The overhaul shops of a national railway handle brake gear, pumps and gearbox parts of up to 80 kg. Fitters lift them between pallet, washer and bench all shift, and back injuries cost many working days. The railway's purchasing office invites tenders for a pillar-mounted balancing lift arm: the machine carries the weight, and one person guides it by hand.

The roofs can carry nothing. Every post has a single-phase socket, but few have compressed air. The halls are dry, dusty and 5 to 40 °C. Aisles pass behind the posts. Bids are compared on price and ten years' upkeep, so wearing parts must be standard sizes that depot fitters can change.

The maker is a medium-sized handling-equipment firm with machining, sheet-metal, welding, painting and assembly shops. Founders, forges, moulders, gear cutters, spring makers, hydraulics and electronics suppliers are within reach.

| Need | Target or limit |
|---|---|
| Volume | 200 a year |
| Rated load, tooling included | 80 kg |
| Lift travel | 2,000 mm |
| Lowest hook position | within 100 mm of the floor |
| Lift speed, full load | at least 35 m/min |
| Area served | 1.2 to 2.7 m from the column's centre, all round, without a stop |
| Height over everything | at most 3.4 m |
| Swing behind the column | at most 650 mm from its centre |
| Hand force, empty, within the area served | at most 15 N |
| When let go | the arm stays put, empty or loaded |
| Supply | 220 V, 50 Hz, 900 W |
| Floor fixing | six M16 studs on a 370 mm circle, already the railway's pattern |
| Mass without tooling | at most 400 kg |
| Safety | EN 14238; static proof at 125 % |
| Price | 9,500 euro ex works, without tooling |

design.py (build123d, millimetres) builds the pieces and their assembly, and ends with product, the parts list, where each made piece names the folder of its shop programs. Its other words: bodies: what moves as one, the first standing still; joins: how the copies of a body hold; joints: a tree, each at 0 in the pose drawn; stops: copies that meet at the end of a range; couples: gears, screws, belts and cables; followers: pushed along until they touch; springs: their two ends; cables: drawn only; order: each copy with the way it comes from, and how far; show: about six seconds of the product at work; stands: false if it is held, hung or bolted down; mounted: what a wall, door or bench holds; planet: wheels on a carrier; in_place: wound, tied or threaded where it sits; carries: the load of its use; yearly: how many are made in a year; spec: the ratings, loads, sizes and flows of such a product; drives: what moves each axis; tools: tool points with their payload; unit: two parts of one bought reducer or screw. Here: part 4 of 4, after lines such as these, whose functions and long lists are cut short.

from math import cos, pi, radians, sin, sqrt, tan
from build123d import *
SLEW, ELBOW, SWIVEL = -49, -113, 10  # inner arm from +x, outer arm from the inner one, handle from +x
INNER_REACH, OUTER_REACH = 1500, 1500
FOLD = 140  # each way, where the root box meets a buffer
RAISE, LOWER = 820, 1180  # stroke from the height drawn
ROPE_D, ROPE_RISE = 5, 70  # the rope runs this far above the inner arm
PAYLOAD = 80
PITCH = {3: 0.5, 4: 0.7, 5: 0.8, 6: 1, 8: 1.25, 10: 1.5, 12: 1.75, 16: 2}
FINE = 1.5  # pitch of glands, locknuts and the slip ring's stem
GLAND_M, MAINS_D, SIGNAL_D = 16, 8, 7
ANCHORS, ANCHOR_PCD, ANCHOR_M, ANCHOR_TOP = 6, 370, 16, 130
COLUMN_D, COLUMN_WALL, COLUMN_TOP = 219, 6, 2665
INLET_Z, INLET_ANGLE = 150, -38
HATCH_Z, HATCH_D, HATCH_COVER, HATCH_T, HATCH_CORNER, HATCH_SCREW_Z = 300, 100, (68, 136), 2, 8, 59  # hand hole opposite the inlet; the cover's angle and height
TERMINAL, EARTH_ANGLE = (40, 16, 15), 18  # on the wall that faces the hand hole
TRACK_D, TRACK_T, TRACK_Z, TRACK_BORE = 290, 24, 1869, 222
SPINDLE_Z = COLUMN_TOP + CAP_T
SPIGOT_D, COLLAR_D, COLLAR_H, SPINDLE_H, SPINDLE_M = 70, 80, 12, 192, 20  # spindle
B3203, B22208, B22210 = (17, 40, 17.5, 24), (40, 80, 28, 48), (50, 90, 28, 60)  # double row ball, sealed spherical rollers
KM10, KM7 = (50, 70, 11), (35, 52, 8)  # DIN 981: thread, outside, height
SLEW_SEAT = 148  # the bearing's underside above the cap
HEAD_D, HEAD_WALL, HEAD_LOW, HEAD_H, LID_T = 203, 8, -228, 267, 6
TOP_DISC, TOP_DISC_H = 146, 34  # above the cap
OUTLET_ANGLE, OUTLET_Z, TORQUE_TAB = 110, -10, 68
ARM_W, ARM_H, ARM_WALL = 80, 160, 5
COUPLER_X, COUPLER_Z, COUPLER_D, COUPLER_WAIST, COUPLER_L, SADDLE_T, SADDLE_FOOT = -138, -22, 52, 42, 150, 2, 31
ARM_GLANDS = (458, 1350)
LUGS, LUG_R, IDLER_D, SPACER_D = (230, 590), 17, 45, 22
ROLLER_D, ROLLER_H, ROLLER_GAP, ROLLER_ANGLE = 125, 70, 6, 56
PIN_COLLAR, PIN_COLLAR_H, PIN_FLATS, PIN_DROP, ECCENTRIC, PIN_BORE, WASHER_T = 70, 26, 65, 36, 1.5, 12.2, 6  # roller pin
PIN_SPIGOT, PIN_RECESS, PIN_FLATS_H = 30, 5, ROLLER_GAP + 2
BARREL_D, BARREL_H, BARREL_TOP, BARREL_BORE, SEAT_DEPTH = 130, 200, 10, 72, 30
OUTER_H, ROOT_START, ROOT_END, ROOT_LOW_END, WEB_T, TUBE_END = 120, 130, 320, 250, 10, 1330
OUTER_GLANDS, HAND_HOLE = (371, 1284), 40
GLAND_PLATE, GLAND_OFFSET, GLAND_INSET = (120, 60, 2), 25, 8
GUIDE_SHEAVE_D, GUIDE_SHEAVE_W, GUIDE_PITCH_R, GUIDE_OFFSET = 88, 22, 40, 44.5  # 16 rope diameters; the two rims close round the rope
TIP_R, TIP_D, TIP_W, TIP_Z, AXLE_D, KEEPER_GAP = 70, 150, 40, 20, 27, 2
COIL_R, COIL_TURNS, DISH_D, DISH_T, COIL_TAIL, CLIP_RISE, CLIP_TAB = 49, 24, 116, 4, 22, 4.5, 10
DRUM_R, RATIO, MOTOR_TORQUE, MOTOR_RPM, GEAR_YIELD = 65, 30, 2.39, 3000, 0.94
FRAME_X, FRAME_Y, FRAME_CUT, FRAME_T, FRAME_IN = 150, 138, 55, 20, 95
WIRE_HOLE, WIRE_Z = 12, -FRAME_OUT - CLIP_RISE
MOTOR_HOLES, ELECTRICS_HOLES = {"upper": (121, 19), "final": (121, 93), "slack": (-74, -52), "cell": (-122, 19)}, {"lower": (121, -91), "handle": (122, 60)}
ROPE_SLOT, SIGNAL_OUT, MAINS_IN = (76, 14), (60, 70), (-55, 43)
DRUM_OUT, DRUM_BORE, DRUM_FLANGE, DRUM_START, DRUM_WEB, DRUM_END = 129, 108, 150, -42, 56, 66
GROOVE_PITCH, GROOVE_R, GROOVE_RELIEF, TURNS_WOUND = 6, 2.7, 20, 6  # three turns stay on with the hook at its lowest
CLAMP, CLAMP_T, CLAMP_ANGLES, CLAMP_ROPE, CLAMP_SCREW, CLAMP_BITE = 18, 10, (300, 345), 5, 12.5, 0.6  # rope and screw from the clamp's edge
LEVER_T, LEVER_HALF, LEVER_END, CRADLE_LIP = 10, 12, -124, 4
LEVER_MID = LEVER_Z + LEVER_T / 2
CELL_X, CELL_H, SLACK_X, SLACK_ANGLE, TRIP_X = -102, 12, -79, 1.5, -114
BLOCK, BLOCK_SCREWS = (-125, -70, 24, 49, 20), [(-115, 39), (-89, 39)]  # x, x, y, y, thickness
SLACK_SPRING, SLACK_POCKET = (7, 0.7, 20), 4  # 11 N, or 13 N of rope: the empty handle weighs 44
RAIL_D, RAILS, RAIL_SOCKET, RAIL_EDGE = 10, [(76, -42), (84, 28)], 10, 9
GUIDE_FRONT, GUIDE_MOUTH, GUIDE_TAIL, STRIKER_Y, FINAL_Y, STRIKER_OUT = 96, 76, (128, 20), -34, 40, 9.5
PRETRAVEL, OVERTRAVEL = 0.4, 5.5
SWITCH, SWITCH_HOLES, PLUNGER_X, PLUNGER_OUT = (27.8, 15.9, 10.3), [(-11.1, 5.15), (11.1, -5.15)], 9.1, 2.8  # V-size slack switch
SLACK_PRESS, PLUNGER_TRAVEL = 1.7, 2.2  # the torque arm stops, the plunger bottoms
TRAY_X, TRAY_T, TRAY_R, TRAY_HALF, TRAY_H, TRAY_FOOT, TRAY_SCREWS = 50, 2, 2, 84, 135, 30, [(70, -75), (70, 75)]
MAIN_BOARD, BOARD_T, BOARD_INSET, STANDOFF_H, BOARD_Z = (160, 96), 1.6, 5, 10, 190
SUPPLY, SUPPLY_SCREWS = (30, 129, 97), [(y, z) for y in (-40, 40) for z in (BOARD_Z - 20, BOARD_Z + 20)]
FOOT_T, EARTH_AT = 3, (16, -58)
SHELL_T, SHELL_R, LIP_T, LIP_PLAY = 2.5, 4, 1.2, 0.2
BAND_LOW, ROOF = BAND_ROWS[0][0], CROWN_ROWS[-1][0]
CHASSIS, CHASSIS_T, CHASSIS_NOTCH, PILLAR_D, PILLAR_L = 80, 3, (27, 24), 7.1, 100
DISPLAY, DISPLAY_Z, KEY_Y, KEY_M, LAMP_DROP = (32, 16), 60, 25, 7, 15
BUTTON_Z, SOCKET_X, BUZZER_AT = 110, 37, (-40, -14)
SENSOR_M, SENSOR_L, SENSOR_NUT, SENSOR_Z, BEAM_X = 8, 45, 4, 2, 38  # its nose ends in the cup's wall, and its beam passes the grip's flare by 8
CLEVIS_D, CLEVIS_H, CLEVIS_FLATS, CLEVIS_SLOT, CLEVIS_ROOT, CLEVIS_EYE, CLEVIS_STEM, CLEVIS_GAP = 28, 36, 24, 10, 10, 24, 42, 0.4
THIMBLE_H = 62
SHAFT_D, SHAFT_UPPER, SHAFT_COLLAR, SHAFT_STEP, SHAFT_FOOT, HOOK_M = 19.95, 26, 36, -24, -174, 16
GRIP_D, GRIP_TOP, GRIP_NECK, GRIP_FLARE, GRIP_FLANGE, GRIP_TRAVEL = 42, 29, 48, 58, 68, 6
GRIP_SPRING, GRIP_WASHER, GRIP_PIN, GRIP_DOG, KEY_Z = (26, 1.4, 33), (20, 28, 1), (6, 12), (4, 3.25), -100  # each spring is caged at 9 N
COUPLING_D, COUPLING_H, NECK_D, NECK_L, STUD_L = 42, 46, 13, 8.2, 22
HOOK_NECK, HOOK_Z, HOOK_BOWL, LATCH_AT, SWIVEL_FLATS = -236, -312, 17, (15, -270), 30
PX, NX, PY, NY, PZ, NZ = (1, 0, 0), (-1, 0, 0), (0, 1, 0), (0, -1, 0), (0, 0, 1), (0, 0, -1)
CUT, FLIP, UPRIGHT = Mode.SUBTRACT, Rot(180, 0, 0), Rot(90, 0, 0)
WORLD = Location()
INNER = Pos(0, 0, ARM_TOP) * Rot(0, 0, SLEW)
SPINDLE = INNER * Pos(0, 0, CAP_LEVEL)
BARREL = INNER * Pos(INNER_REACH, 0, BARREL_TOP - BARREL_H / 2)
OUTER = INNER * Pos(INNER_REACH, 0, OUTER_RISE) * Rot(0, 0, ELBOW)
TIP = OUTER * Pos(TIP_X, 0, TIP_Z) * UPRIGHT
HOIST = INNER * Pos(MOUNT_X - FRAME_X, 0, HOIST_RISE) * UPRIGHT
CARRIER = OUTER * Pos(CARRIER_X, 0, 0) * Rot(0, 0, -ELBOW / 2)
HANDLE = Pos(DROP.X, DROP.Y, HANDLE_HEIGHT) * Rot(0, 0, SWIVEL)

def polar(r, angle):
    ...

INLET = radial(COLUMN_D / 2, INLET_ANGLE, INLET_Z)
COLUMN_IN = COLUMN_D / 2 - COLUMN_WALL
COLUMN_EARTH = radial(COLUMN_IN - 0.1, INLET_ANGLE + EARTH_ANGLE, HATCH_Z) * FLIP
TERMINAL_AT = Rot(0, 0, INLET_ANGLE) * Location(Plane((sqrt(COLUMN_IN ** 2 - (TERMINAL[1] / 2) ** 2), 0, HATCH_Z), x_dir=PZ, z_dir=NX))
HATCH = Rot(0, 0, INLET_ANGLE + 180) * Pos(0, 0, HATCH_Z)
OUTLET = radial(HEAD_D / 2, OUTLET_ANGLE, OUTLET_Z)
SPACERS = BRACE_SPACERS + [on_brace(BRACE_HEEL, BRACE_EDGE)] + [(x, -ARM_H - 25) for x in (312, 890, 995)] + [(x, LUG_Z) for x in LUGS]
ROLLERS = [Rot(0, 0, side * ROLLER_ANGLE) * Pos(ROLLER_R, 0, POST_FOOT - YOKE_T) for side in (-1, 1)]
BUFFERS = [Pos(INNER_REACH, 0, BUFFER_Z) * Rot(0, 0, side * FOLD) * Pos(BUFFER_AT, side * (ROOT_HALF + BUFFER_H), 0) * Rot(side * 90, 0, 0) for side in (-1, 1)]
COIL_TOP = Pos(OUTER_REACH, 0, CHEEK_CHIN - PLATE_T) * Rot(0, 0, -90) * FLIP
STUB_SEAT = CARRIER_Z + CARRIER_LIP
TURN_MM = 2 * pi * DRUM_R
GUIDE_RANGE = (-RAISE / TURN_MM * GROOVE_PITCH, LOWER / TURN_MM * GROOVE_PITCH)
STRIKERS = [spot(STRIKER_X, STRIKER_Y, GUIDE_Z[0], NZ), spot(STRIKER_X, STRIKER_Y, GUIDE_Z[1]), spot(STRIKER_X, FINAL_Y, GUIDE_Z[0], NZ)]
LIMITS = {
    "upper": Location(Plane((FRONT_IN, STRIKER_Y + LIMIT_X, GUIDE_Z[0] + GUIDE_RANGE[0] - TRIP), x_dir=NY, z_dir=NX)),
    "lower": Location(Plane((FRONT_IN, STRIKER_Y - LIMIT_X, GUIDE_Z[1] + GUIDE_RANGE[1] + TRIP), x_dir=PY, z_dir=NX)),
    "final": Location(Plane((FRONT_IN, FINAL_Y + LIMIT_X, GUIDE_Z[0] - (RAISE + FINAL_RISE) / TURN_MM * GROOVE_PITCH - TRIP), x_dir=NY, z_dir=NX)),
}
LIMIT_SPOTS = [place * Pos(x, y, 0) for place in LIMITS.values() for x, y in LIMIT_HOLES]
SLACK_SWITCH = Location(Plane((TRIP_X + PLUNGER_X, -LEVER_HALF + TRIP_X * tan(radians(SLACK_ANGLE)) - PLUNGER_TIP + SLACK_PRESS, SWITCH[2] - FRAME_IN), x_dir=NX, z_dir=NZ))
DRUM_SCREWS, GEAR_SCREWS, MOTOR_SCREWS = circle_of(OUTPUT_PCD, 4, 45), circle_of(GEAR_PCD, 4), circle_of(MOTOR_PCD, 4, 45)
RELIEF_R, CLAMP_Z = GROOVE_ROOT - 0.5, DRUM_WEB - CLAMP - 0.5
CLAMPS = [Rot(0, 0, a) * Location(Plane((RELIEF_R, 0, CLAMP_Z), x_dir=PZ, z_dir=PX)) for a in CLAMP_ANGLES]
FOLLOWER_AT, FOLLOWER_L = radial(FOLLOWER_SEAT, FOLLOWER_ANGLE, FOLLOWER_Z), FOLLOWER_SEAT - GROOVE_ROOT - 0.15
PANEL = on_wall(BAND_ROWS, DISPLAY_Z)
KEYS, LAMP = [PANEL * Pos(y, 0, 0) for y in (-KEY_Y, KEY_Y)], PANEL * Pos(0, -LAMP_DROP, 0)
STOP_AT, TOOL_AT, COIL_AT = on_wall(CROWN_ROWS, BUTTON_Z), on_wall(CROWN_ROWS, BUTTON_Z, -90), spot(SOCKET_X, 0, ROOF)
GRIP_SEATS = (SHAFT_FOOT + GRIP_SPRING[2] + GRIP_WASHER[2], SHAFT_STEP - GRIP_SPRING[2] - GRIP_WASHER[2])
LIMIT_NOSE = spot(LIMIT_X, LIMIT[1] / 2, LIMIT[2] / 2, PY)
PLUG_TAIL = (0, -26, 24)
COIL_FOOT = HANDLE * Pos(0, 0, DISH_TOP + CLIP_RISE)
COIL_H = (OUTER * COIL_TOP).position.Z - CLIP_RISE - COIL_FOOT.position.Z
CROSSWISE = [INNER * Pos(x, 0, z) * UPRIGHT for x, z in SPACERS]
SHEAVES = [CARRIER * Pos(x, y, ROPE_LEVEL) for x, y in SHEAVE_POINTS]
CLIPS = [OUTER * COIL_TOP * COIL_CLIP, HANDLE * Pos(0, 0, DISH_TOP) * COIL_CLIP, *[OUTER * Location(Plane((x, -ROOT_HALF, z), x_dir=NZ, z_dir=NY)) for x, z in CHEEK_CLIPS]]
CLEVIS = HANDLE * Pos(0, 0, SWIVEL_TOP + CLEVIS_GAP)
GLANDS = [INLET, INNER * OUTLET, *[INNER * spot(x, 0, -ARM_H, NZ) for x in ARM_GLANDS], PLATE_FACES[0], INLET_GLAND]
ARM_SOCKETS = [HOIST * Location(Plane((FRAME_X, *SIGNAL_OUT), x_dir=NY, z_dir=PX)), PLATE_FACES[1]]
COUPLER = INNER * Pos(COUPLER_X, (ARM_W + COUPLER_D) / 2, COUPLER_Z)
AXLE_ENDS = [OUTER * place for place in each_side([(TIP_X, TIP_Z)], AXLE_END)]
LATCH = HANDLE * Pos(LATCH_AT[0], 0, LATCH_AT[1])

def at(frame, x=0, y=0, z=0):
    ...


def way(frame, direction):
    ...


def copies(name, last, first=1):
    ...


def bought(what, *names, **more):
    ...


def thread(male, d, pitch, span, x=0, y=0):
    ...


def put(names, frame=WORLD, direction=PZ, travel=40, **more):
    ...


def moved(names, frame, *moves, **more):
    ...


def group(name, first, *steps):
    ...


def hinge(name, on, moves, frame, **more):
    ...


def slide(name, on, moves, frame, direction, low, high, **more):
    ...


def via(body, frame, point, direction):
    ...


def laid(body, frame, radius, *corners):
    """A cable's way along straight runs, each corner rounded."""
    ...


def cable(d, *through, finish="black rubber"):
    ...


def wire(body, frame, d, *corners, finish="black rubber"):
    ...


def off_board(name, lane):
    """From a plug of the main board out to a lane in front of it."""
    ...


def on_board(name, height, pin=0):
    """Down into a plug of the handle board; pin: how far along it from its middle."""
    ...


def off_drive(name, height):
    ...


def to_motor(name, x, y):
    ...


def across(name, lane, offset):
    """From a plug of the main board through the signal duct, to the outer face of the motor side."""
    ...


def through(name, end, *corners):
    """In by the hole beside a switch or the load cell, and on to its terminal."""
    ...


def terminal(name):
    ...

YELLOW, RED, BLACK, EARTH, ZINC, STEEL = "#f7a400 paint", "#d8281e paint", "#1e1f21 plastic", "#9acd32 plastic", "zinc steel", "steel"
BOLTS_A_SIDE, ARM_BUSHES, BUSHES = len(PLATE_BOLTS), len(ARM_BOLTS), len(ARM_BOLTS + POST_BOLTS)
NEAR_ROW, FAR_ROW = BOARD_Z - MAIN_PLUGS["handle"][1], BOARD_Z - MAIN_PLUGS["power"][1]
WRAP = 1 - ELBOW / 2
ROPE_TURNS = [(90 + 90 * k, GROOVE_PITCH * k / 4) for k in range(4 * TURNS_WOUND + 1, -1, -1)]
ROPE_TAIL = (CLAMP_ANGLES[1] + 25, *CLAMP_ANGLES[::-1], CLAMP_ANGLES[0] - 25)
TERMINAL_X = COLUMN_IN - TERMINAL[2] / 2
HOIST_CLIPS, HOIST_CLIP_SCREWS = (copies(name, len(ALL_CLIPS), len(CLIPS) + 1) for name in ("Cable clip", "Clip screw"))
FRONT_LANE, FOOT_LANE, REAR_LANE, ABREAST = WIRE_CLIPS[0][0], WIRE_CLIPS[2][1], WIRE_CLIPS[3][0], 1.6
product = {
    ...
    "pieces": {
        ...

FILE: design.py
        **bought("DIN 472 circlip 47x1.75", "Tip circlip", material="spring steel", finish="blackened steel", flexible=True),
        **bought("ISO 8752 spring pin 3x18", "Swivel pin", material="spring steel", finish="blackened steel"),
        **bought(f"STANDOFF M4x{PILLAR_L}", "Pillar"),
        **bought(f"STANDOFF M3x{STANDOFF_H}", "Standoff"),
        **bought("MAGNET 5x14", "Grip magnet"),
        **bought("GLAND M16", "Cable gland", finish=BLACK),
        **bought("gland locknut M16x1.5", "Gland nut", material="brass", finish="nickel", threads=[thread(False, 16, FINE, (0, 5))]),
        **bought("panel nut M16x1", "Stop nut", material="PA6", finish=BLACK, threads=[thread(False, 16, 1, (0, 5))]),
        **bought("ring terminal M4, 1.5 mm2", "Earth lug", material="copper", finish="tin"),
        **bought("terminal block 3-pole 250 V 16 A, finger-safe", "Terminal block", material="PA6", finish="light grey plastic", grams=18),
        **bought("saddle clip 42 mm", "Coupler saddle", material="steel", finish=ZINC),
        **bought("P-clip 7 mm", "Cable clip", material="PA6", finish=BLACK),
        **bought("rubber buffer 40x30 M8", "Buffer", material="rubber", finish="black rubber", threads=[thread(True, 8, PITCH[8], (0, -10))]),
        **bought("BEARING 6204", "Roller bearing inner", "Roller bearing outer", "Tip bearing inner", "Tip bearing outer"),
        **bought("BEARING 6201", "Sheave bearing inner", "Sheave bearing outer"),
        **bought("BEARING 6205", "Drum bearing inner", "Drum bearing outer"),
        **bought("double row ball bearing 3203-2RS 17x40x17.5", "Carrier bearing inner", "Carrier bearing outer", material="steel", finish=STEEL),
        **bought("ball bearing 6824-2Z C3 120x150x16", "Cradle bearing inner", "Cradle bearing outer", material="steel", finish=STEEL, grams=280),
        **bought("spherical roller bearing 22210-2RS 50x90x28", "Slew bearing inner", "Slew bearing outer", material="steel", finish=STEEL),
        **bought("spherical roller bearing 22208-2RS 40x80x28", "Elbow bearing inner", "Elbow bearing outer", material="steel", finish=STEEL),
        **bought("dry sleeve bearing 40x44x30, PTFE lined", "Elbow sleeve", material="steel", finish="tin", grams=59),
        **bought("thrust ball bearing 51101 12x26x9", "Thrust race", "Thrust balls", material="steel", finish=STEEL, grams=11),
        **bought("lip seal 40x55x7, PTFE lip for dry running", "Dust seal", material="rubber NBR", finish="black rubber"),
        **bought("self-locking bearing nut KM10 M50x1.5", "Slew locknut", material="steel", finish=STEEL, threads=[thread(False, KM10[0], FINE, (0, KM10[2]))]),
        **bought("self-locking bearing nut KM7 M35x1.5", "Elbow locknut", material="steel", finish=STEEL, threads=[thread(False, KM7[0], FINE, (0, KM7[2]))]),
        **bought("slip ring 3 x 15 A 250 V", "Slip ring core", material="aluminium", finish="aluminium", grams=110, threads=[thread(True, SPINDLE_M, FINE, (0, -14))]),
        **bought("slip ring 3 x 15 A 250 V", "Slip ring case", material="aluminium", finish="black paint", grams=260),
        **bought("inline plug and coupler 250 V 16 A IP44", "Mains coupler", material="PA6", finish=BLACK, grams=220),
        **bought("servo motor 80 frame 220 V 750 W 2.39 Nm 3000 rpm, 24 V spring brake 3.2 Nm, absolute encoder", "Motor stator", material="aluminium", finish="black paint", grams=2600),
        **bought("servo motor 80 frame 220 V 750 W 2.39 Nm 3000 rpm, 24 V spring brake 3.2 Nm, absolute encoder", "Motor rotor", material="steel", finish=STEEL, grams=900),
        **bought("planetary reducer 90 frame 30:1 130 Nm, 260 Nm peak", "Reducer housing", material="steel", finish="blackened steel", grams=3100),
        **bought("planetary reducer 90 frame 30:1 130 Nm, 260 Nm peak", "Reducer input", material="steel", finish=STEEL, grams=250),
        **bought("planetary reducer 90 frame 30:1 130 Nm, 260 Nm peak", "Reducer output", material="steel", finish=STEEL, grams=750, threads=[thread(False, 6, 1, (DRUM_WEB, DRUM_WEB - 14), x, y) for x, y in DRUM_SCREWS]),
        **bought("servo drive 220 V 750 W 5.5 A, 16.9 A peak, with two-channel safe torque off, brake output and overtravel inputs", "Servo drive", material="aluminium", finish="dark grey plastic", grams=1100),
        **bought("circuit breaker 2-pole C10 250 V", "Breaker", material="PA6", finish="light grey plastic", grams=220),
        **bought("mains filter 250 V 10 A", "Mains filter", material="steel", finish="nickel", grams=150),
        **bought("braking resistor 50 ohm 100 W with thermal fuse", "Braking resistor", material="aluminium", finish="aluminium", grams=180),
        **bought("power supply 220 V to 24 V 100 W", "Power supply", material="aluminium", finish="aluminium", grams=340,
                 threads=[{"male": False, "d": 3, "pitch": 0.5, "from": [TRAY_X + TRAY_T, y, z], "to": [TRAY_X + TRAY_T + 5, y, z]} for y, z in SUPPLY_SCREWS]),
        **bought("button load cell 200 kg 2 mV/V", "Load cell", material="stainless steel", finish="stainless steel", grams=20, threads=[thread(True, 5, PITCH[5], (0, -6))]),
        **bought("basic switch Z size with overtravel plunger, NC gold contact 30 V 0.1 A", "Limit switch", material="PBT", finish=BLACK, grams=40),
        **bought("basic switch Z size with overtravel plunger, NC gold contact 30 V 0.1 A", "Switch plunger", material="stainless steel", finish="stainless steel", grams=5),
        **bought("micro switch V size with pin plunger 0.25 N, NC gold contact 30 V 0.1 A", "Slack switch", material="PBT", finish=BLACK, grams=6),
        **bought("micro switch V size with pin plunger 0.25 N, NC gold contact 30 V 0.1 A", "Slack plunger", material="PBT", finish="red plastic", grams=0.2),
        **bought("coiled cable PUR 8 x 0.34 mm2, 7 mm", "Coiled cable", material="TPU", finish="black rubber", grams=480, flexible=True),
        **bought("solid thimble and ferrule, swaged on the 5 mm rope", "Rope thimble", material="steel", finish=ZINC),
        **bought("emergency stop switch 16 mm, latching, 2 NC 24 V 1 A", "Stop switch", material="PA6", finish=BLACK, grams=14, threads=[thread(True, 16, 1, (0, -18))]),
        **bought("emergency stop switch 16 mm, latching, 2 NC 24 V 1 A", "Stop button", material="PA6", finish="red plastic", grams=4),
        **bought("panel socket M12 8-pin", "Signal socket", material="brass", finish="nickel", grams=15, threads=[thread(True, 12, 1, (0, -14)), thread(True, 12, 1, (3, 12))]),
        **bought("panel socket M12 8-pin, M16x1.5 stem", "Arm socket", material="brass", finish="nickel", grams=22, threads=[thread(True, GLAND_M, FINE, (0, -8)), thread(True, 12, 1, (3, 12))]),
        **bought("angled plug M12 8-pin, field wireable", "Signal plug", material="PA6", finish=BLACK, grams=18, threads=[thread(False, 12, 1, (4, 12))]),
        **bought("snap-in OLED display 0.91 inch 3.3 V", "Display", material="ABS", finish="#10202c plastic", grams=8),
        **bought("push button 7 mm, 1 NO 24 V 0.5 A", "Key", material="PA6", finish="light grey plastic", grams=1, threads=[thread(True, KEY_M, 0.75, (0, -9))]),
        **bought("panel nut M7x0.75", "Key nut", material="brass", finish="nickel", threads=[thread(False, KEY_M, 0.75, (0, 2))]),
        **bought("protective cap M12", "Socket cap", material="PA6", finish=BLACK, threads=[thread(False, 12, 1, (4, 12))]),
        **bought("photoelectric sensor M8x45, class 1 laser, 2 mm spot, background cut off at 140 mm, 24 V 20 mA PNP NO", "Hand sensor", material="brass", finish="nickel", grams=12, threads=[thread(True, SENSOR_M, 1, (0, SENSOR_L))]),
        **bought("LED 5", "Status lamp", finish="green plastic"),
        **bought("ball bearing swivel hook M16 with latch, 500 kg", "Hook swivel", material="steel", finish=ZINC, threads=[thread(True, HOOK_M, PITCH[HOOK_M], [SHAFT_FOOT - COUPLING_H + z for z in (NECK_L, STUD_L)])]),
        **bought("ball bearing swivel hook M16 with latch, 500 kg", "Hook", material="steel", finish="#c8203c paint"),
        **bought("ball bearing swivel hook M16 with latch, 500 kg", "Hook latch", material="steel", finish=ZINC),
        **bought("lever lifting magnet 200 kg", "Lifter body", material="steel", finish="#f0c400 paint", grams=3400),
        **bought("lever lifting magnet 200 kg", "Lifter poles", material="steel", finish="blackened steel", grams=2000),
        **bought("lever lifting magnet 200 kg", "Lifter bow", "Lifter lever", material="steel", finish=ZINC),
        **bought("forged steel blank", "Steel blank", material="steel", finish="#5d5256 paint", prop=True),
    },
    "bodies": {
        "column": ["Base plate-1", "Column-1", *copies("Gusset", ANCHORS), "Track ring-1", "Column cap-1", "Spindle-1"],
        "inner arm": [
            "Head shell-1", "Upper housing-1", "Head lid-1", *copies("Lid screw", 4), "Slew bearing outer-1", "Slip ring case-1", "Slip ring screw-1",
            "Hoist stub-1", "Mount plate-1", "Inner arm-1", "Post-1", "Roller plate-1", *copies("Weld bush", BUSHES), *copies("Side plate", 2), *copies("Spacer", len(SPACERS)), *copies("Plate bolt", 2 * BOLTS_A_SIDE),
            *copies("Roller pin", 2), *copies("Roller bearing inner", 4), *copies("Roller washer", 2), *copies("Roller bolt", 2), "Elbow barrel-1", "Dust seal-1", "Friction shoe-1", *copies("Friction spring", 2), "Friction plate-1",
            *copies("Friction screw", 2), *copies("Buffer bracket", 2), *copies("Buffer", 2), "Elbow bearing outer-1", "Elbow sleeve-1", *copies("Cable gland", 4, 2), "Cable gland-6", "Arm socket-1", "Signal plug-2",
            "Electrics side-1", "Motor side-1", "Frame front-1", "Frame bar-1", *copies("Frame screw", 10), *copies("Frame dowel", 4), *copies("Mount washer", 4), *copies("Mount bolt", 4), "Hood-1", "Bottom hood-1",
            "Gland nut-1", *copies("Hood screw", 4), *copies("Hoist cover", 2), *copies("Cover screw", 12), "Rope cowl-1", *copies("Cowl screw", 2), "Drum bearing outer-1", "Drum shim-1", "Cradle bearing outer-1", "Cell block-1",
            *copies("Block screw", 2), "Load cell-1", "Slack spring-1", "Slack stop-1", *copies("Guide rail", 2), *copies("Limit switch", len(LIMITS)), *copies("Switch screw", len(LIMIT_SPOTS)), "Slack switch-1", *copies("Slack screw", 2), "Servo drive-1",
            "Breaker-1", "Mains filter-1", "Braking resistor-1", *copies("Unit screw", 8), *copies("Earth lug", 2), *copies("Earth screw", 2), "Tray-1", *copies("Tray screw", 2), "Power supply-1", *copies("Supply screw", 4), *copies("Standoff", 4), "Main board-1",
            *copies("Board screw", 4), "Mains coupler-1", "Coupler saddle-1", *copies("Saddle screw", 2), *copies("Cable duct", 2), *HOIST_CLIPS, *HOIST_CLIP_SCREWS],

        "outer arm": [
            "Upper fork plate-1", "Lower fork plate-1", *copies("Root side", 2), "Root web-1", "Outer arm-1", *copies("Tip cheek", 2), "Rope keeper-1", "Coil plate-1", "Elbow pin-1", "Elbow bearing inner-1",
            "Elbow spacer-1", "Elbow bush-1", "Elbow locknut-1", "Dust cap-1", *copies("Dust cap screw", 4), "Pin keeper-1", *copies("Keeper screw", 2), "Carrier bearing inner-1", "Carrier circlip-1", "Arm socket-2", "Signal plug-3",
            "Tip axle-1", *copies("Tip sleeve", 2), *copies("Tip bearing inner", 2), *copies("Axle washer", 2), *copies("Axle bolt", 2), "Rope eye-1", *copies("Eye screw", 2), "Cable gland-5",
            "Rope guard-1", *copies("Guard screw", 2), *copies("Gland plate", 2), *copies("Gland screw", 8), *copies("Gland nut", 3, 2),
            *[f"{n}-{k}" for n in ("Cable clip", "Clip screw") for k in (1, 3, 4)], "Coiled cable-1"],
        "carrier": ["Sheave carrier-1", "Carrier bearing outer-1", *copies("Sheave post", 2), *copies("Sheave bearing inner", 2), *copies("Sheave bolt", 2)],
        "rope end": ["Rope clevis-1", "Rope thimble-1", "Clevis bolt-1", "Clevis nut-1", "Thrust balls-1", "Swivel nut-1", "Swivel pin-1"],
        "handle": [
            "Swivel housing-1", "Thrust race-1", "Swivel lock screw-1", "Coil dish-1", *copies("Dish screw", 3), "Cable clip-2", "Clip screw-2", "Load shaft-1", "Chassis-1", "Handle crown-1", *copies("Crown screw", 4),
            *copies("Pillar", 4), "Handle band-1", "Handle board-1", "Hand sensor-1", *copies("Sensor nut", 2), "Handle cup-1", *copies("Shell screw", 4), "Stop switch-1", "Stop button-1", "Stop nut-1", *copies("Signal socket", 2), *copies("Socket nut", 2),
            "Signal plug-1", "Display-1", "Socket cap-1", *copies("Key", 2), *copies("Key nut", 2), "Status lamp-1", *copies("Grip ring", 2), "Hook coupling-1", *copies("Neck screw", 2), "Hook swivel-1"],
        "hook": ["Hook-1", "Lifter body-1", "Lifter poles-1", "Lifter bow-1", "Lifter lever-1", "Steel blank-1"],
        "grip": ["Grip-1", *copies("Grip bush", 2), "Grip magnet-1", "Grip pin-1"],
        "upper washer": ["Grip washer-1", "Grip spring-1"],
        "lower washer": ["Grip washer-2", "Grip spring-2"],
        "latch": ["Hook latch-1"],
        "cradle": ["Cradle-1", "Cradle bearing inner-1", "Torque arm-1", "Reducer housing-1", *copies("Reducer screw", 4), "Motor stator-1", *copies("Motor screw", 4)],
        "drum": ["Drum-1", "Drum dowel-1", "Drum shaft-1", *copies("Drum screw", 4), *copies("Rope clamp", 2), *copies("Rope screw", 2), "Drum bearing inner-1", "Reducer output-1"],
        "rotor": ["Motor rotor-1", "Reducer input-1"],
        "guide": ["Rope guide-1", "Groove follower-1", *copies("Striker", len(STRIKERS)), *copies("Striker nut", len(STRIKERS))],
        "tip sheave": ["Tip sheave-1", *copies("Tip bearing outer", 2), "Tip circlip-1"],
        **{f"roller {k}": [f"Roller-{k}", *copies("Roller bearing outer", 2 * k, 2 * k - 1)] for k in (1, 2)},
        **{f"idler {k}": [f"Rope idler-{k}"] for k in (1, 2)},
        **{f"sheave {k}": [f"Elbow sheave-{k}", f"Sheave bearing outer-{k}", f"Sheave circlip-{k}"] for k in (1, 2)},
        **{f"{name} plunger": [f"Switch plunger-{k}"] for k, name in enumerate(LIMITS, 1)},
        "slack plunger": ["Slack plunger-1"],
    },
    # Welds are MAG fillets; those under the side plates are dressed flush. The track ring is welded in a fixture that centres it on the spindle.
    # The drum's and the cradle's bearing go on their shafts warm; their outer rings slide into the frame.
    # Screws in the hoist, the rollers, the sheaves, the rope's guard and eye, and the handle's load path take thread locker.
    "joins": [
        *[[a, b, "weld"] for a, b in [
            ("Column-1", "Base plate-1"), *[(g, other) for g in copies("Gusset", ANCHORS) for other in ("Column-1", "Base plate-1")], ("Track ring-1", "Column-1"), ("Column cap-1", "Column-1"), ("Spindle-1", "Column cap-1"),
            *[(n, "Head shell-1") for n in ("Upper housing-1", "Inner arm-1", "Hoist stub-1")], ("Mount plate-1", "Hoist stub-1"),
            *[(n, "Inner arm-1") for n in ("Elbow barrel-1", "Post-1", *copies("Buffer bracket", 2), *copies("Weld bush", ARM_BUSHES))],
            *[(n, "Post-1") for n in ("Roller plate-1", *copies("Weld bush", BUSHES, ARM_BUSHES + 1))],
            *[(n, "Outer arm-1") for n in ("Root web-1", *copies("Root side", 2), "Upper fork plate-1", *copies("Tip cheek", 2))],
            *[(a, b) for a in ("Root web-1", *copies("Root side", 2)) for b in ("Upper fork plate-1", "Lower fork plate-1")],
            *[(a, b) for a in ("Rope keeper-1", "Coil plate-1") for b in copies("Tip cheek", 2)]]],
        *[[a, b, "press"] for a, b in [
            ("Slew bearing outer-1", "Upper housing-1"), ("Slack stop-1", "Motor side-1"), ("Swivel pin-1", "Rope clevis-1"), ("Drum dowel-1", "Reducer output-1"),
            *[(n, "Elbow barrel-1") for n in ("Elbow bearing outer-1", "Elbow sleeve-1", "Dust seal-1")], ("Carrier bearing outer-1", "Sheave carrier-1"),
            *[(f"Roller bearing outer-{k}", f"Roller-{(k + 1) // 2}") for k in (1, 2, 3, 4)], *[(f"Sheave bearing outer-{k}", f"Elbow sheave-{k}") for k in (1, 2)],
            *[(n, "Tip sheave-1") for n in copies("Tip bearing outer", 2)], ("Drum bearing inner-1", "Drum shaft-1"), ("Cradle bearing inner-1", "Cradle-1"),
            *[(f"Frame dowel-{k}", "Frame front-1" if k % 2 else "Frame bar-1") for k in (1, 2, 3, 4)],
            *[(n, "Tray-1") for n in copies("Standoff", 4)], *[(n, "Grip-1") for n in copies("Grip bush", 2)]]],
        ["Display-1", "Handle band-1", "snap"], ["Status lamp-1", "Handle band-1", "glue"], ["Grip magnet-1", "Grip-1", "glue"],
        ["Rope thimble-1", "Clevis bolt-1", "linked"], ["Lifter bow-1", "Hook-1", "linked"], ["Steel blank-1", "Lifter poles-1", "magnet"],
    ],
    "joints": [
        hinge("slew", "column", "inner arm", SPINDLE * Pos(0, 0, SLEW_SEAT + B22210[2] / 2)),  # the column is plumbed on shims and grouted, so the arm stays where it is left
        hinge("elbow", "inner arm", "outer arm", BARREL, range=[-FOLD - ELBOW, FOLD - ELBOW], holds_by=["Friction shoe-1", "Elbow pin-1"]),
        hinge("cradle", "inner arm", "cradle", HOIST, range=[0, SLACK_ANGLE], holds_by="load"),
        hinge("drum", "inner arm", "drum", HOIST * FLIP, range=[-360 * RAISE / TURN_MM, 360 * LOWER / TURN_MM]),
        hinge("rotor", "cradle", "rotor", HOIST * FLIP),
        slide("guide", "inner arm", "guide", HOIST * Pos(*RAILS[0], 0), PZ, *GUIDE_RANGE),
        {"name": "lift", "type": "cord", "on": "outer arm", "moves": "rope end", "at": at(OUTER, OUTER_REACH, 0, TIP_Z), "axis": list(NZ), "range": [-RAISE, LOWER]},
        hinge("swivel", "rope end", "handle", CLEVIS),  # it has no stop: the coil winds it back, and the load turns on the hook's own swivel
        hinge("hook", "handle", "hook", HANDLE * Pos(0, 0, HOOK_NECK)),
        slide("grip", "handle", "grip", HANDLE * Pos(0, 0, KEY_Z), PZ, -GRIP_TRAVEL, GRIP_TRAVEL, holds_by=["Grip-1", "Grip washer-2"]),
        *[slide(f"{name} washer", "handle", f"{name} washer", HANDLE * Pos(0, 0, z), out, 0, GRIP_TRAVEL) for name, z, out in zip(("lower", "upper"), GRIP_SEATS, (NZ, PZ))],
        hinge("latch", "hook", "latch", LATCH * Rot(-90, 0, 0), range=[0, 40], holds_by="hand"),  # the bought hook's own spring shuts it
        hinge("tip sheave", "outer arm", "tip sheave", TIP),
        *[hinge(f"roller {k}", "inner arm", f"roller {k}", INNER * place * Pos(0, 0, -PIN_DROP)) for k, place in enumerate(ROLLERS, 1)],
        *[hinge(f"idler {k}", "inner arm", f"idler {k}", place) for k, place in enumerate(CROSSWISE[-len(LUGS):], 1)],
        hinge("carrier", "outer arm", "carrier", CARRIER * Pos(0, 0, STUB_SEAT), holds_by="load"),  # the rope sets it to half the fold
        *[hinge(f"sheave {k}", "carrier", f"sheave {k}", place) for k, place in enumerate(SHEAVES, 1)],
        *[slide(f"{name} plunger", "inner arm", f"{name} plunger", HOIST * place * LIMIT_NOSE, NZ, 0, PRETRAVEL + OVERTRAVEL) for name, place in LIMITS.items()],
        slide("slack plunger", "inner arm", "slack plunger", HOIST * SLACK_SWITCH * Pos(PLUNGER_X, SWITCH[1] / 2, SWITCH[2] / 2), NY, 0, PLUNGER_TRAVEL),
    ],
    "stops": [
        {"joint": "elbow", "at": -FOLD - ELBOW, "between": ["Root side-1", "Buffer-1"]},
        {"joint": "elbow", "at": FOLD - ELBOW, "between": ["Root side-2", "Buffer-2"]},
        {"joint": "cradle", "at": 0, "between": ["Torque arm-1", "Load cell-1"]},
        {"joint": "cradle", "at": SLACK_ANGLE, "between": ["Torque arm-1", "Slack stop-1"]},
        {"joint": "grip", "at": -GRIP_TRAVEL, "between": ["Grip-1", "Hook coupling-1"]},
        {"joint": "grip", "at": GRIP_TRAVEL, "between": ["Grip-1", "Handle cup-1"]},
        *[{"joint": f"{name} washer", "at": 0, "between": [f"Grip washer-{k}", f"Grip ring-{k}"]} for k, name in enumerate(("upper", "lower"), 1)],
    ],
    "couples": [
        {"follows": "rotor", "drive": "drum", "ratio": RATIO, "between": ["Reducer input-1", "Reducer output-1"], "unit": True},
        {"follows": "lift", "drive": "drum", "ratio": TURN_MM / 360, "drum": "Drum-1"},
        {"follows": "guide", "drive": "drum", "ratio": GROOVE_PITCH / 360, "between": ["Groove follower-1", "Drum-1"]},
        # The rollers ride on the slewing arm and roll round the ring, which stands still.
        *[{"follows": f"roller {k}", "drive": "slew", "ratio": TRACK_D / ROLLER_D, "between": [f"Roller-{k}", "Track ring-1"], "friction": True, "planet": True} for k in (1, 2)],
    ],
    "followers": [
        *[{"joint": f"{name} plunger", "between": [f"Switch plunger-{k}", f"Striker-{k}"], "toward": -1} for k, name in enumerate(LIMITS, 1)],
        {"joint": "slack plunger", "between": ["Slack plunger-1", "Torque arm-1"], "toward": -1},
        *[{"joint": f"{name} washer", "between": [f"Grip washer-{k}", "Grip-1"], "toward": -1} for k, name in enumerate(("upper", "lower"), 1)],
    ],
    "springs": [
        {"copy": "Slack spring-1", "from": ["cradle", at(HOIST, SLACK_X, LEVER_HALF - SLACK_POCKET, LEVER_MID)], "to": ["inner arm", at(HOIST, SLACK_X, BLOCK[2] + SLACK_POCKET, LEVER_MID)]},
        {"copy": "Grip spring-1", "from": ["upper washer", at(HANDLE, z=SHAFT_STEP - GRIP_SPRING[2])], "to": ["handle", at(HANDLE, z=SHAFT_STEP)]},
        {"copy": "Grip spring-2", "from": ["handle", at(HANDLE, z=SHAFT_FOOT)], "to": ["lower washer", at(HANDLE, z=SHAFT_FOOT + GRIP_SPRING[2])]},
        {"copy": "Coiled cable-1", "from": ["handle", at(COIL_FOOT)], "to": ["outer arm", at(COIL_FOOT, z=COIL_H)]},
    ],
    "drives": [{"joint": "drum", "by": ["Motor stator-1", "Motor rotor-1"], "rated": round(MOTOR_TORQUE * RATIO * GEAR_YIELD), "peak": round(3 * MOTOR_TORQUE * RATIO * GEAR_YIELD), "speed": 6 * MOTOR_RPM / RATIO, "brake": True}],
    "tools": [{"on": "Hook-1", "at": at(HANDLE, z=HOOK_Z - HOOK_BOWL), "payload_kg": PAYLOAD}],
    # 220 V, 10 A: floor cord, terminal block behind the hatch, slip ring, coupler (the isolator), breaker, filter; then the servo drive (5.5 A, 16.9 A peak) and the 24 V supply.
    # Earth: column, head and hoist frame each have their own screw; the outer arm and the handle carry only 24 V.
    # Heat: the motor holds the load only while the handle is in use, then the brake takes it; some 70 W on average leave by the covers' vents, the frame and the hoods.
    # 24 V, 4.5 A: supply to the main board, which makes 5 V for its controller and feeds the brake (0.4 A), the relays (0.06 A) and the handle (0.2 A).
    # Motor, encoder and braking resistor (with its thermal fuse): each by its own cable to the drive. Load cell: main board, bridge amplifier.
    # Stop button: two channels of opposite polarity through handle board, coil and arm cable, to the force-guided relays K1 and K2; a watchdog drops both if the controller hangs.
    # Either relay cuts the brake's feed, the drive's enable and one channel of safe torque off, all at once: torque is gone in 20 ms, and the brake has closed 30 ms later.
    # Brake: main board; it opens only while both relays, the controller and the drive's own brake output all agree, so a drive that trips closes it by wire.
    # Upper, lower and slack switch: closed at rest, at 24 V, through the main board straight to the drive's overtravel inputs; the controller only listens, and slows the hook before each end.
    # Final switch: closed at rest, in the feed of both relays, so it acts as the stop button does, whatever drive and controller do; it is reset by backing its striker off.
    # Grip sensor and hand sensor: on the handle board, with display, keys and lamp; RS-485 to the main board in the same cable, and from there to the drive, with a TVS array at each plug.
    # The signal cable runs pin to pin from board to board, through every M12 plug: 1 24 V, 2 ground, 3 and 4 RS-485 B and A, 5 and 6 the second stop channel, 7 and 8 the first.
    # The hand sensor gives 24 V only for an echo from beside the grip; nothing of the handle lies in its beam, and no echo, no supply or a broken wire mean no hand.
    # No wire hangs by the drum: motor leads and switch wires cross it in a duct each, and the latter run in clips outside the frame to a hole beside their switch.
    # The arm cable is pulled through the inner arm by a draw wire, laid in before the tube is welded shut, and through the outer arm's hand holes; its glands and plugs go on afterwards.
    "cables": [
        cable(ROPE_D, *[via("drum", HOIST, (*polar(RELIEF_R + ROPE_D / 2, a), CLAMP_Z + CLAMP_ROPE), (*polar(1, a - 90), 0)) for a in ROPE_TAIL],
              *[via("drum", HOIST, (*polar(DRUM_R + 0.1, a), z), (*polar(TURN_MM, a - 90), -GROOVE_PITCH)) for a, z in ROPE_TURNS], finish=STEEL),
        cable(ROPE_D, via("guide", HOIST, (0, DRUM_R, 0), PX), via("guide", HOIST, (GUIDE_FRONT, DRUM_R, 0), PX), via("inner arm", INNER, (LUGS[0], 0, ROPE_RISE), PX), via("inner arm", INNER, (LUGS[1], 0, ROPE_RISE), (1, 0.01, 0)),
              *[via("carrier", SHEAVES[0], (*polar(GUIDE_PITCH_R, 90 + a), 0), (*polar(1, a), 0)) for a in (WRAP, 0, -WRAP)],
              *[via("outer arm", TIP, (*polar(TIP_R, 90 - a), 0), (*polar(1, -a), 0)) for a in (-1.4, 45, 90)], via("rope end", CLEVIS, (0, 0, CLEVIS_EYE + THIMBLE_H), NZ), finish=STEEL),
        cable(MAINS_D, via("column", WORLD, (-1400, 312, 4), (1, -0.5, 0)), via("column", WORLD, (-800, 50, 4), (1, -0.3, 0)), via("column", WORLD, (-290, 40, 4), (1, -0.1, 0)), via("column", WORLD, (-235, -60, 4), (0.1, -1, 0)),
              via("column", WORLD, (-185, -190, 6), (1, -0.6, 0.1)), via("column", WORLD, (-50, -225, 50), (1, 0, 0.3)), via("column", WORLD, (90, -175, 95), (0.8, 0.4, 0.45)), via("column", INLET, (0, 0, 30), NZ),
              *laid("column", Rot(0, 0, INLET_ANGLE), 30, (COLUMN_D / 2, 0, INLET_Z), (60, 0, INLET_Z), (60, 0, INLET_Z + 50), (TERMINAL_X, 0, HATCH_Z - 50), (TERMINAL_X, 0, HATCH_Z - TERMINAL[0] / 2))),
        cable(MAINS_D, *laid("column", Rot(0, 0, INLET_ANGLE), 60, (TERMINAL_X, 0, HATCH_Z + TERMINAL[0] / 2), (TERMINAL_X, 0, HATCH_Z + 60), (0, 0, HATCH_Z + 240), (0, 0, SPINDLE_Z + SPINDLE_H + 20))),
        cable(MAINS_D, via("inner arm", INNER * OUTLET, (0, 0, 30 - HEAD_D / 2), PZ), via("inner arm", INNER * OUTLET, (0, 0, 26), PZ), via("inner arm", INNER, (-72, 158, 38), (-0.4, 0, 1)), via("inner arm", INNER, (-116, 106, 102), (-0.6, -0.8, 0)),
              via("inner arm", COUPLER, (0, 0, COUPLER_L / 2), NZ)),
        cable(MAINS_D, via("inner arm", COUPLER, (0, 0, -COUPLER_L / 2), NZ), via("inner arm", INNER, (-215, 105, -185), (-1, 0.3, -0.1)), via("inner arm", INNER, (-370, 90, -198), (-0.7, -0.7, -0.05)), via("inner arm", INNER, (-400, 5, -205), NY),
              *laid("inner arm", HOIST, 28, (MAINS_IN[0], -168, MAINS_IN[1]), (MAINS_IN[0], -104, MAINS_IN[1]), (MAINS_IN[0], -104, 150), (MAINS_IN[0], -72, 150))),
        cable(5, via("inner arm", HOIST, (-36, 0, 142), PY), via("inner arm", HOIST, (-26, 41, 134), PY)),
        wire("inner arm", HOIST, 5, (-22, 91, 132), (-22, 113, 132), (-22, 113, 278), (-22, -62, 278), *off_drive("mains", 22)[::-1]),
        wire("inner arm", HOIST, 4, (0, 91, 128), (0, 118, 128), (76, 118, 170), (76, 50.5, 170)),
        wire("inner arm", HOIST, 3, (2, 41, 128), (2, -20, 128), (EARTH_AT[0], EARTH_AT[1] + 22, 117), (EARTH_AT[0], EARTH_AT[1] + 4.5, 117), finish=EARTH),
        wire("inner arm", SPINDLE, 3, (-30, 0, SPINDLE_H + 30), (-TORQUE_TAB, 30, SPINDLE_H + 30), (-TORQUE_TAB, 30, TOP_DISC + TOP_DISC_H + 2), (-TORQUE_TAB, 4.5, TOP_DISC + TOP_DISC_H + 2), finish=EARTH),
        wire("column", Rot(0, 0, INLET_ANGLE), 3, (TERMINAL_X, TERMINAL[1] / 2, HATCH_Z), (*polar(COLUMN_IN - 2, EARTH_ANGLE - 2.5), HATCH_Z), finish=EARTH),
        wire("inner arm", HOIST, 4, *off_board("power", 12), (12, 98, FAR_ROW), (76, 98, FAR_ROW), (76, 50.5, FAR_ROW)),
        cable(5, *laid("inner arm", HOIST, 16, *off_board("drive", 8), (8, -8, 273), *off_drive("control", 17)[::-1])),
        wire("inner arm", HOIST, 4, *off_drive("resistor", 30), (105, -38, 286), (120, -70, 240), (120, -70, 128), (120, -45, 128)),
        wire("inner arm", HOIST, 6, *off_drive("motor", 28), (-61, 97, 284), *to_motor("power", -61, 97), finish="orange plastic"),
        wire("inner arm", HOIST, 5, *off_drive("encoder", 21), (-54, 112, 277), *to_motor("encoder", -54, 112)),
        wire("inner arm", HOIST, 4, *off_board("brake", -10), (-10, 98, NEAR_ROW), (-46, 98, NEAR_ROW), *to_motor("brake", -46, 98)),
        wire("inner arm", HOIST, 3, *across("upper", 11, (6, -3)), (FRONT_LANE + ABREAST, -62, WIRE_Z), (FRONT_LANE + ABREAST, -5, WIRE_Z), *through("upper", terminal("upper"))),
        wire("inner arm", HOIST, 3, *across("final", 17, (2, 2)), (FRONT_LANE - ABREAST, -60, WIRE_Z), (FRONT_LANE - ABREAST, 68, WIRE_Z), *through("final", terminal("final"))),
        wire("inner arm", HOIST, 3, *across("slack", 17, (-4, 5)), (28, FOOT_LANE + ABREAST, WIRE_Z), (-46, FOOT_LANE + ABREAST, WIRE_Z), *through("slack", terminal("slack"), (MOTOR_HOLES["slack"][0], *terminal("slack")[1:]))),
        wire("inner arm", HOIST, 3, *across("cell", -2, (-8, 0)), (25, FOOT_LANE - ABREAST, WIRE_Z), (-70, FOOT_LANE - ABREAST, WIRE_Z), (REAR_LANE, -32, WIRE_Z), *through("cell", (CELL_X - 8, MOTOR_HOLES["cell"][1], LEVER_MID))),
        wire("inner arm", HOIST, 3, *off_board("lower", 17), (17, ELECTRICS_HOLES["lower"][1], NEAR_ROW), (*ELECTRICS_HOLES["lower"], NEAR_ROW), (*ELECTRICS_HOLES["lower"], terminal("lower")[2]), terminal("lower")),
        wire("inner arm", HOIST, 5, *off_board("handle", 8), (8, 100, NEAR_ROW), (90, 100, NEAR_ROW), (*ELECTRICS_HOLES["handle"], NEAR_ROW), (ELECTRICS_HOLES["handle"][0], *SIGNAL_OUT), (FRAME_X - 8, *SIGNAL_OUT)),
        cable(SIGNAL_D, via("inner arm", ARM_SOCKETS[0], PLUG_TAIL, NY), via("inner arm", INNER, (-140, -124, 50), (1, 0, -0.6)), via("inner arm", INNER, (-80, -116, 6), (1, 0.05, -0.85)), via("inner arm", INNER, (40, -114, -98), (1, 0.05, -0.7)), via("inner arm", INNER, (270, -66, -212), (1, 0.1, -0.22)), via("inner arm", INNER, (405, -26, -236), (1, 0.5, 0)),
              *laid("inner arm", INNER, 45, (ARM_GLANDS[0], 0, -ARM_H - 28), (ARM_GLANDS[0], 0, -ARM_H / 2), (ARM_GLANDS[1], 0, -ARM_H / 2), (ARM_GLANDS[1], 0, -ARM_H - 130)),
              via("outer arm", OUTER, (205, -68, -452), (1, 0.45, 0)),
              *laid("outer arm", OUTER, 40, (OUTER_GLANDS[0], 0, -OUTER_H - 130), (OUTER_GLANDS[0], 0, -OUTER_H / 2), (OUTER_GLANDS[1], 0, -OUTER_H / 2), (OUTER_GLANDS[1], 0, 8 - GLAND_PLATE[2] - OUTER_H))),
        cable(SIGNAL_D, via("outer arm", ARM_SOCKETS[1], PLUG_TAIL, NY), via("outer arm", OUTER, (OUTER_GLANDS[1] + 3, -60, -112), (0.1, 0, 1)), via("outer arm", OUTER, (1298, -54, -45), (0.2, 0.1, 1)),
              *[via("outer arm", clip, (0, y, CLIP_RISE), PY) for clip in CLIPS[2:] for y in (-6, 6)],
              via("outer arm", OUTER, (1580, -52, -45), (1, 0, -0.7)), via("outer arm", OUTER, (1622, -55, -135), NZ), via("outer arm", OUTER, (1594, -53, -176), NX), via("outer arm", OUTER, (1566, -50, -120), (-0.1, 0, 1)),
              via("outer arm", OUTER * COIL_TOP, (COIL_R, -COIL_TAIL, CLIP_RISE), PY)),
        cable(SIGNAL_D, via("handle", COIL_FOOT, (COIL_R, -COIL_TAIL, 0), NY), via("handle", COIL_FOOT, (COIL_R, -COIL_TAIL - 14, 0), NY), via("handle", HANDLE, (44, -68, 202), NZ), via("handle", HANDLE * Pos(SOCKET_X, 0, ROOF), PLUG_TAIL, PY)),
        wire("handle", HANDLE, 2.5, (SOCKET_X, 0, ROOF - 14), (SOCKET_X, 0, 119.5), *on_board("coil", 119.5)),
        wire("handle", HANDLE, 2.5, at(STOP_AT, z=-30), at(STOP_AT, z=-39), (20, 10, 80), *on_board("stop", 60)),
        wire("handle", HANDLE, 2.5, at(TOOL_AT, z=-14), *on_board("tool", BUTTON_Z - 4)),
        wire("handle", HANDLE, 2.5, at(PANEL, z=-12), at(PANEL, z=-22), *on_board("panel", DISPLAY_Z)),
        *[wire("handle", HANDLE, 1.5, at(place, z=-14), at(place, z=-34), *on_board("panel", 57)) for place in KEYS],
        *[wire("handle", HANDLE, 1, at(LAMP, x, z=-SHELL_T - 5), at(LAMP, x, z=-15), (44, x - 10, 53), *on_board("panel", 54 + x, pin)) for x, pin in ((-1.25, -1), (1.25, 5))],
        wire("handle", HANDLE, 2, (BEAM_X, 0, SENSOR_Z + SENSOR_L), (BEAM_X, 0, 72), *on_board("hand", 72)),
    ],
    "order": [
        {"put": ["Base plate-1"]},
        put("Column-1"),
        put(copies("Gusset", ANCHORS)),
        put("Track ring-1", travel=COLUMN_TOP - TRACK_Z + 20),
        group("cap", "Column cap-1", put("Spindle-1")),
        put("@cap"),
        *[put(name, place, travel=COLUMN_D + 20) for name, place in (("Terminal block-1", TERMINAL_AT), ("Terminal screw-1", TERMINAL_AT), ("Earth lug-3", COLUMN_EARTH), ("Earth screw-3", COLUMN_EARTH))],
        put(copies("Anchor stud", ANCHORS)),
        put(copies("Anchor washer", ANCHORS), travel=ANCHOR_TOP),
        put(copies("Anchor nut", ANCHORS), travel=ANCHOR_TOP),
        put("Cable gland-1", INLET, travel=12),
        put("Hatch cover-1", HATCH, PX),
        put(copies("Hatch screw", 2), HATCH, PX, 12),
        group("post", "Roller plate-1", put("Post-1")),
        group("inner arm", "Head shell-1",
              put("Upper housing-1", travel=150), put("Inner arm-1", INNER, PX), put("Elbow barrel-1", INNER, PX), put("Hoist stub-1", INNER, NX), put("Mount plate-1", INNER, NX),
              put("Buffer bracket-1", INNER, NY), put("Buffer bracket-2", INNER, PY),
              put("@post", INNER, NZ), put(copies("Weld bush", BUSHES), INNER, PY, 90),
              put("Side plate-1", INNER, NY), put(copies("Plate bolt", BUSHES), INNER, NY, 20), put(copies("Spacer", len(SPACERS)), INNER, PY), put(copies("Plate bolt", BOLTS_A_SIDE, BUSHES + 1), INNER, NY, 20),
              put(copies("Rope idler", 2), INNER, PY, 90), put("Side plate-2", INNER, PY), put(copies("Plate bolt", 2 * BOLTS_A_SIDE, BOLTS_A_SIDE + 1), INNER, PY, 20),
              put(["Slew bearing inner-1", "Slew bearing outer-1"], direction=NZ, travel=180),
              put("Elbow sleeve-1", direction=NZ), put("Dust seal-1", travel=BARREL_H), put(["Elbow bearing inner-1", "Elbow bearing outer-1"]), put("Elbow spacer-1"),
              put("Buffer-1", INNER * BUFFERS[0], travel=15), put("Buffer-2", INNER * BUFFERS[1], travel=15), put("Cable gland-2", GLANDS[1], travel=12), put(copies("Cable gland", 4, 3), direction=NZ, travel=12)),
        put("@inner arm", travel=SPINDLE_H + 20),
        put("Slew locknut-1", travel=120),
        *[step for k in (1, 2) for step in (
            group(f"roller {k}", f"Roller-{k}", *[put([f"Roller bearing inner-{n}", f"Roller bearing outer-{n}"], direction=NZ, travel=50) for n in (2 * k - 1, 2 * k)], put(f"Roller pin-{k}", travel=60)),
            moved(f"@roller {k}", INNER * ROLLERS[k - 1], (0, 0, -PIN_RECESS - 1), (100, 0, 0)))],
        put(copies("Roller washer", 2), direction=NZ),
        put(copies("Roller bolt", 2), direction=NZ, travel=110),
        put(["Slip ring core-1", "Slip ring case-1"], travel=120),
        put("Slip ring screw-1", travel=120),
        put("Earth lug-2", travel=120),
        put("Earth screw-2", travel=120),
        put("Head lid-1"),
        put(copies("Lid screw", 4), travel=15),
        *[group(f"gland plate {k}", f"Gland plate-{k}", put(name, direction=NZ, travel=12), put(f"Gland nut-{k + 1}", travel=12)) for k, name in enumerate(("Cable gland-5", "Arm socket-2"), 1)],
        group("outer arm", "Outer arm-1",
              put("Root web-1", OUTER, NX), put("Root side-1", OUTER, NY), put("Root side-2", OUTER, PY), put("Upper fork plate-1"), put("Lower fork plate-1", direction=NZ),
              put("Tip cheek-1", OUTER, NY), put("Tip cheek-2", OUTER, PY), put("Rope keeper-1", OUTER, PX), put("Coil plate-1", direction=NZ),
              put("Rope eye-1", direction=NZ), put(copies("Eye screw", 2), direction=NZ, travel=20), put("@gland plate 1", direction=NZ), put("@gland plate 2", direction=NZ), put(copies("Gland screw", 8), direction=NZ, travel=12)),
        put("@outer arm", OUTER, PX, 180),
        put("Elbow pin-1", travel=280),
        put("Elbow bush-1", direction=NZ, travel=60),
        put("Elbow locknut-1", direction=NZ),
        put("Dust cap-1", direction=NZ),
        put(copies("Dust cap screw", 4), direction=NZ, travel=20),
        put("Pin keeper-1"),
        put(copies("Keeper screw", 2), travel=20),
        put("Friction shoe-1", INNER, PX, 55),
        put("Friction plate-1", INNER, PX, 20),
        put(copies("Friction spring", 2), INNER, PX, 20),
        put(copies("Friction screw", 2), INNER, PX, 50),
        group("carrier", "Sheave carrier-1", put(["Carrier bearing inner-1", "Carrier bearing outer-1"])),
        put("@carrier"),
        put("Carrier circlip-1", travel=10),
        put(copies("Sheave post", 2)),
        *[step for k in (1, 2) for step in (group(f"sheave {k}", f"Elbow sheave-{k}", put([f"Sheave bearing inner-{k}", f"Sheave bearing outer-{k}"], direction=NZ), put(f"Sheave circlip-{k}", direction=NZ)), put(f"@sheave {k}"))],
        put(copies("Sheave bolt", 2), travel=70),
        group("tip sheave", "Tip sheave-1", *[put([f"Tip bearing inner-{k}", f"Tip bearing outer-{k}"], TIP, NZ) for k in (1, 2)], put("Tip circlip-1", TIP, NZ), put("Tip sleeve-1", TIP), put("Tip sleeve-2", TIP, NZ)),
        put("@tip sheave", travel=170),
        put("Tip axle-1", TIP, travel=100),
        *[put(f"{name}-{k}", place, travel=20) for k, place in enumerate(AXLE_ENDS, 1) for name in ("Axle washer", "Axle bolt")],
        put("Rope guard-1", travel=130),
        put(copies("Guard screw", 2), OUTER, PX, 15),
        group("drive", "Cradle-1",
              put(["Cradle bearing inner-1", "Cradle bearing outer-1"], HOIST, NZ), put("Torque arm-1", HOIST), put(["Reducer housing-1", "Reducer input-1", "Reducer output-1"], HOIST), put(copies("Reducer screw", 4), HOIST), put("Drum dowel-1", HOIST, travel=15),
              put(["Motor stator-1", "Motor rotor-1"], HOIST, NZ), put(copies("Motor screw", 4), HOIST, NZ, 170)),
        group("drum", "Drum-1", *[put(f"{name}-{k}", HOIST * place, travel=20) for k, place in enumerate(CLAMPS, 1) for name in ("Rope clamp", "Rope screw")]),
        group("cell", "Cell block-1", put("Load cell-1", HOIST, NY, 10)),
        group("guide", "Rope guide-1", *[put(f"{name}-{k}", HOIST * place, travel=20) for k, place in enumerate(STRIKERS, 1) for name in ("Striker nut", "Striker")]),
        group("front", "Frame front-1", *[put([f"Limit switch-{k}", f"Switch plunger-{k}"], HOIST, NX) for k in (1, 2, 3)], put(copies("Switch screw", len(LIMIT_SPOTS)), HOIST, NX, 30)),

        group("tray", "Tray-1", put(copies("Standoff", 4), HOIST, PX, 15), put("Power supply-1", HOIST, PX), put(copies("Supply screw", 4), HOIST, NX, 10), put("Main board-1", HOIST, NX), put(copies("Board screw", 4), HOIST, NX, 10)),
        group("bottom hood", "Bottom hood-1", put("Cable gland-6", HOIST, NY, 12), put("Gland nut-1", HOIST, PY, 12)),
        group("hoist", "Motor side-1",
              put("Slack stop-1", HOIST, travel=15), put(["Slack switch-1", "Slack plunger-1"], HOIST), put(copies("Slack screw", 2), HOIST, travel=20), put("@drive", HOIST, travel=200),
              put("Slack spring-1", HOIST, PY, 10), put("@cell", HOIST, PY, 30), put(copies("Block screw", 2), HOIST, NZ), put(copies("Guide rail", 2), HOIST), put("@guide", HOIST, travel=140),
              put("@drum", HOIST, travel=160), put("Drum shaft-1", HOIST), put(copies("Drum screw", 4), HOIST), put(["Drum bearing inner-1", "Drum bearing outer-1"], HOIST), put("Groove follower-1", HOIST * FOLLOWER_AT, travel=25),
              put("@front", HOIST, PX, 60), put("Frame bar-1", HOIST, NX), put(copies("Frame dowel", 4, 3), HOIST, NZ), put(copies("Frame screw", 10, 6), HOIST, NZ),
              put(copies("Cable duct", 2), HOIST), put("Drum shim-1", HOIST), put("Electrics side-1", HOIST), put(copies("Frame dowel", 2), HOIST), put(copies("Frame screw", 5), HOIST),
              put(HOIST_CLIPS, HOIST, NZ, 15), put(HOIST_CLIP_SCREWS, HOIST, NZ, 10),
              *[put(n, HOIST) for n in ("Servo drive-1", "Breaker-1", "Mains filter-1", "Braking resistor-1", "Earth lug-1", "@tray")], put([*copies("Unit screw", 8), *copies("Tray screw", 2), "Earth screw-1"], HOIST, travel=15),
              put("Hood-1", HOIST, PY, 150), put("@bottom hood", HOIST, NY, 150), put(copies("Hood screw", 4), HOIST, NX, 12), put("Arm socket-1", HOIST, PX, 12), put("Rope cowl-1", HOIST, PX), put(copies("Cowl screw", 2), HOIST, PX),
              put("Hoist cover-1", HOIST, travel=200), put("Hoist cover-2", HOIST, NZ, 200),
              put([f"Cover screw-{k}" for k in (3, 4, 7, 8)], HOIST, PY, 15), put([f"Cover screw-{k}" for k in (1, 2, 9, 10)], HOIST, NY, 15), put([f"Cover screw-{k}" for k in (5, 6, 11, 12)], HOIST, NX, 15)),
        put("@hoist", INNER, NX, 60),
        *[moved([f"{name}-{k}", f"{name}-{k + 2}"], HOIST, (out, 0, 0), (0, 0, side * 120)) for name, out in (("Mount washer", 5), ("Mount bolt", 32)) for k, side in ((1, -1), (2, 1))],
        *[put(f"Signal plug-{k}", place, travel=12) for k, place in enumerate(ARM_SOCKETS, 2)],
        put("Mains coupler-1", INNER, PY, 80),
        put("Coupler saddle-1", INNER, PY, 80),
        put(copies("Saddle screw", 2), INNER, PY, 80),
        group("swivel", "Swivel housing-1",
              put("Coil dish-1"), put(copies("Dish screw", 3), travel=12), put("Rope clevis-1", travel=50), put(["Thrust race-1", "Thrust balls-1"], direction=NZ, travel=90), put("Swivel nut-1", direction=NZ, travel=90),
              put("Swivel pin-1", HANDLE, PY)),
        group("crown", "Handle crown-1",
              put("Signal socket-1", travel=20), put("Socket nut-1", direction=NZ, travel=70), put("Chassis-1", direction=NZ, travel=70), put(copies("Pillar", 4), direction=NZ, travel=70), put(copies("Crown screw", 4), travel=15),
              put(["Stop switch-1", "Stop button-1"], HANDLE * STOP_AT), moved("Stop nut-1", HANDLE * STOP_AT, (0, 0, -30), (0, -90, -16)),
              put("Signal socket-2", HANDLE * TOOL_AT, travel=20), moved("Socket nut-2", HANDLE * TOOL_AT, (0, 0, -14), (0, -90, -16)), put("Socket cap-1", HANDLE * TOOL_AT, travel=15)),
        group("band", "Handle band-1", put(["Display-1", *copies("Key", 2)], HANDLE * PANEL, travel=20), *[moved(names, HANDLE * PANEL, (0, 0, -22), (0, -50, 0)) for names in (copies("Key nut", 2), "Status lamp-1")]),
        group("board", "Handle board-1", put("Hand sensor-1", travel=50), put("Sensor nut-1", travel=15), put("Sensor nut-2", direction=NZ)),
        group("grip", "Grip-1", put("Grip bush-1", travel=120), put("Grip bush-2", direction=NZ, travel=60), put("Grip magnet-1", travel=20)),
        group("handle", "Load shaft-1",
              put("@crown", travel=140), put("@swivel"), put("Swivel lock screw-1", HANDLE, PY, 12), put("@band", direction=NZ, travel=290), put("@board", direction=NZ, travel=260), put("Handle cup-1", direction=NZ, travel=240),
              put(copies("Shell screw", 4), direction=NZ), *[put(f"Grip {name}-1", direction=NZ, travel=180) for name in ("spring", "washer", "ring")], put("@grip", direction=NZ, travel=230), put("Grip pin-1", HANDLE, NX, 20),
              *[put(f"Grip {name}-2", direction=NZ, travel=65) for name in ("ring", "washer", "spring")],
              put("Hook coupling-1", direction=NZ), put(["Hook swivel-1", "Hook-1", "Hook latch-1"], direction=NZ), put(copies("Neck screw", 2), HANDLE, PY, 20), put("Signal plug-1", travel=12)),
        put("@handle", direction=NZ),
        put("Rope thimble-1"),
        put("Clevis bolt-1", HANDLE, PY),
        put("Clevis nut-1", HANDLE, NY, 15),
        {"put": ["Coiled cable-1"], "in_place": "threaded"},
        *[put(f"Cable clip-{k}", place, NY, 18) for k, place in enumerate(CLIPS, 1)],
        *[put(f"Clip screw-{k}", place, travel=10) for k, place in enumerate(CLIPS, 1)],
        moved(["Lifter body-1", "Lifter poles-1", "Lifter bow-1", "Lifter lever-1"], HANDLE, (0, 0, 28), (70, 0, 0), aside={"Hook latch-1": [40 * v for v in way(HANDLE, PY)]}),
        put("Steel blank-1", direction=NZ),
    ],
    "show": [
        {"move": {"grip": 5, "drum": -500}, "seconds": 1.3},
        {"move": {"grip": 0, "elbow": 70, "carrier": -35, "slew": -35}, "seconds": 1.7},
        {"move": {"elbow": 104, "carrier": -52, "slew": 40, "swivel": 60, "hook": 120}, "seconds": 1.5},
        {"move": {"grip": -5, "drum": 740}, "seconds": 2},
    ],
    "carries": [{"on": ["Hook-1"], "newtons": round(9.81 * PAYLOAD)}],
    "stands": False,
    "mounted": ["Base plate-1", *copies("Anchor stud", ANCHORS)],
    "spec": {
        "grams": 291000, "volts": 220, "watts": 900, "mates": [["Base plate-1", f"PCD {ANCHOR_PCD}"]],
        "work": [{"drive": "drum", "by": "motor", "out": "lift", "travel": RAISE + LOWER, "newtons": round(9.81 * PAYLOAD), "rated": round(1000 * MOTOR_TORQUE * RATIO * GEAR_YIELD)}],
    },
}
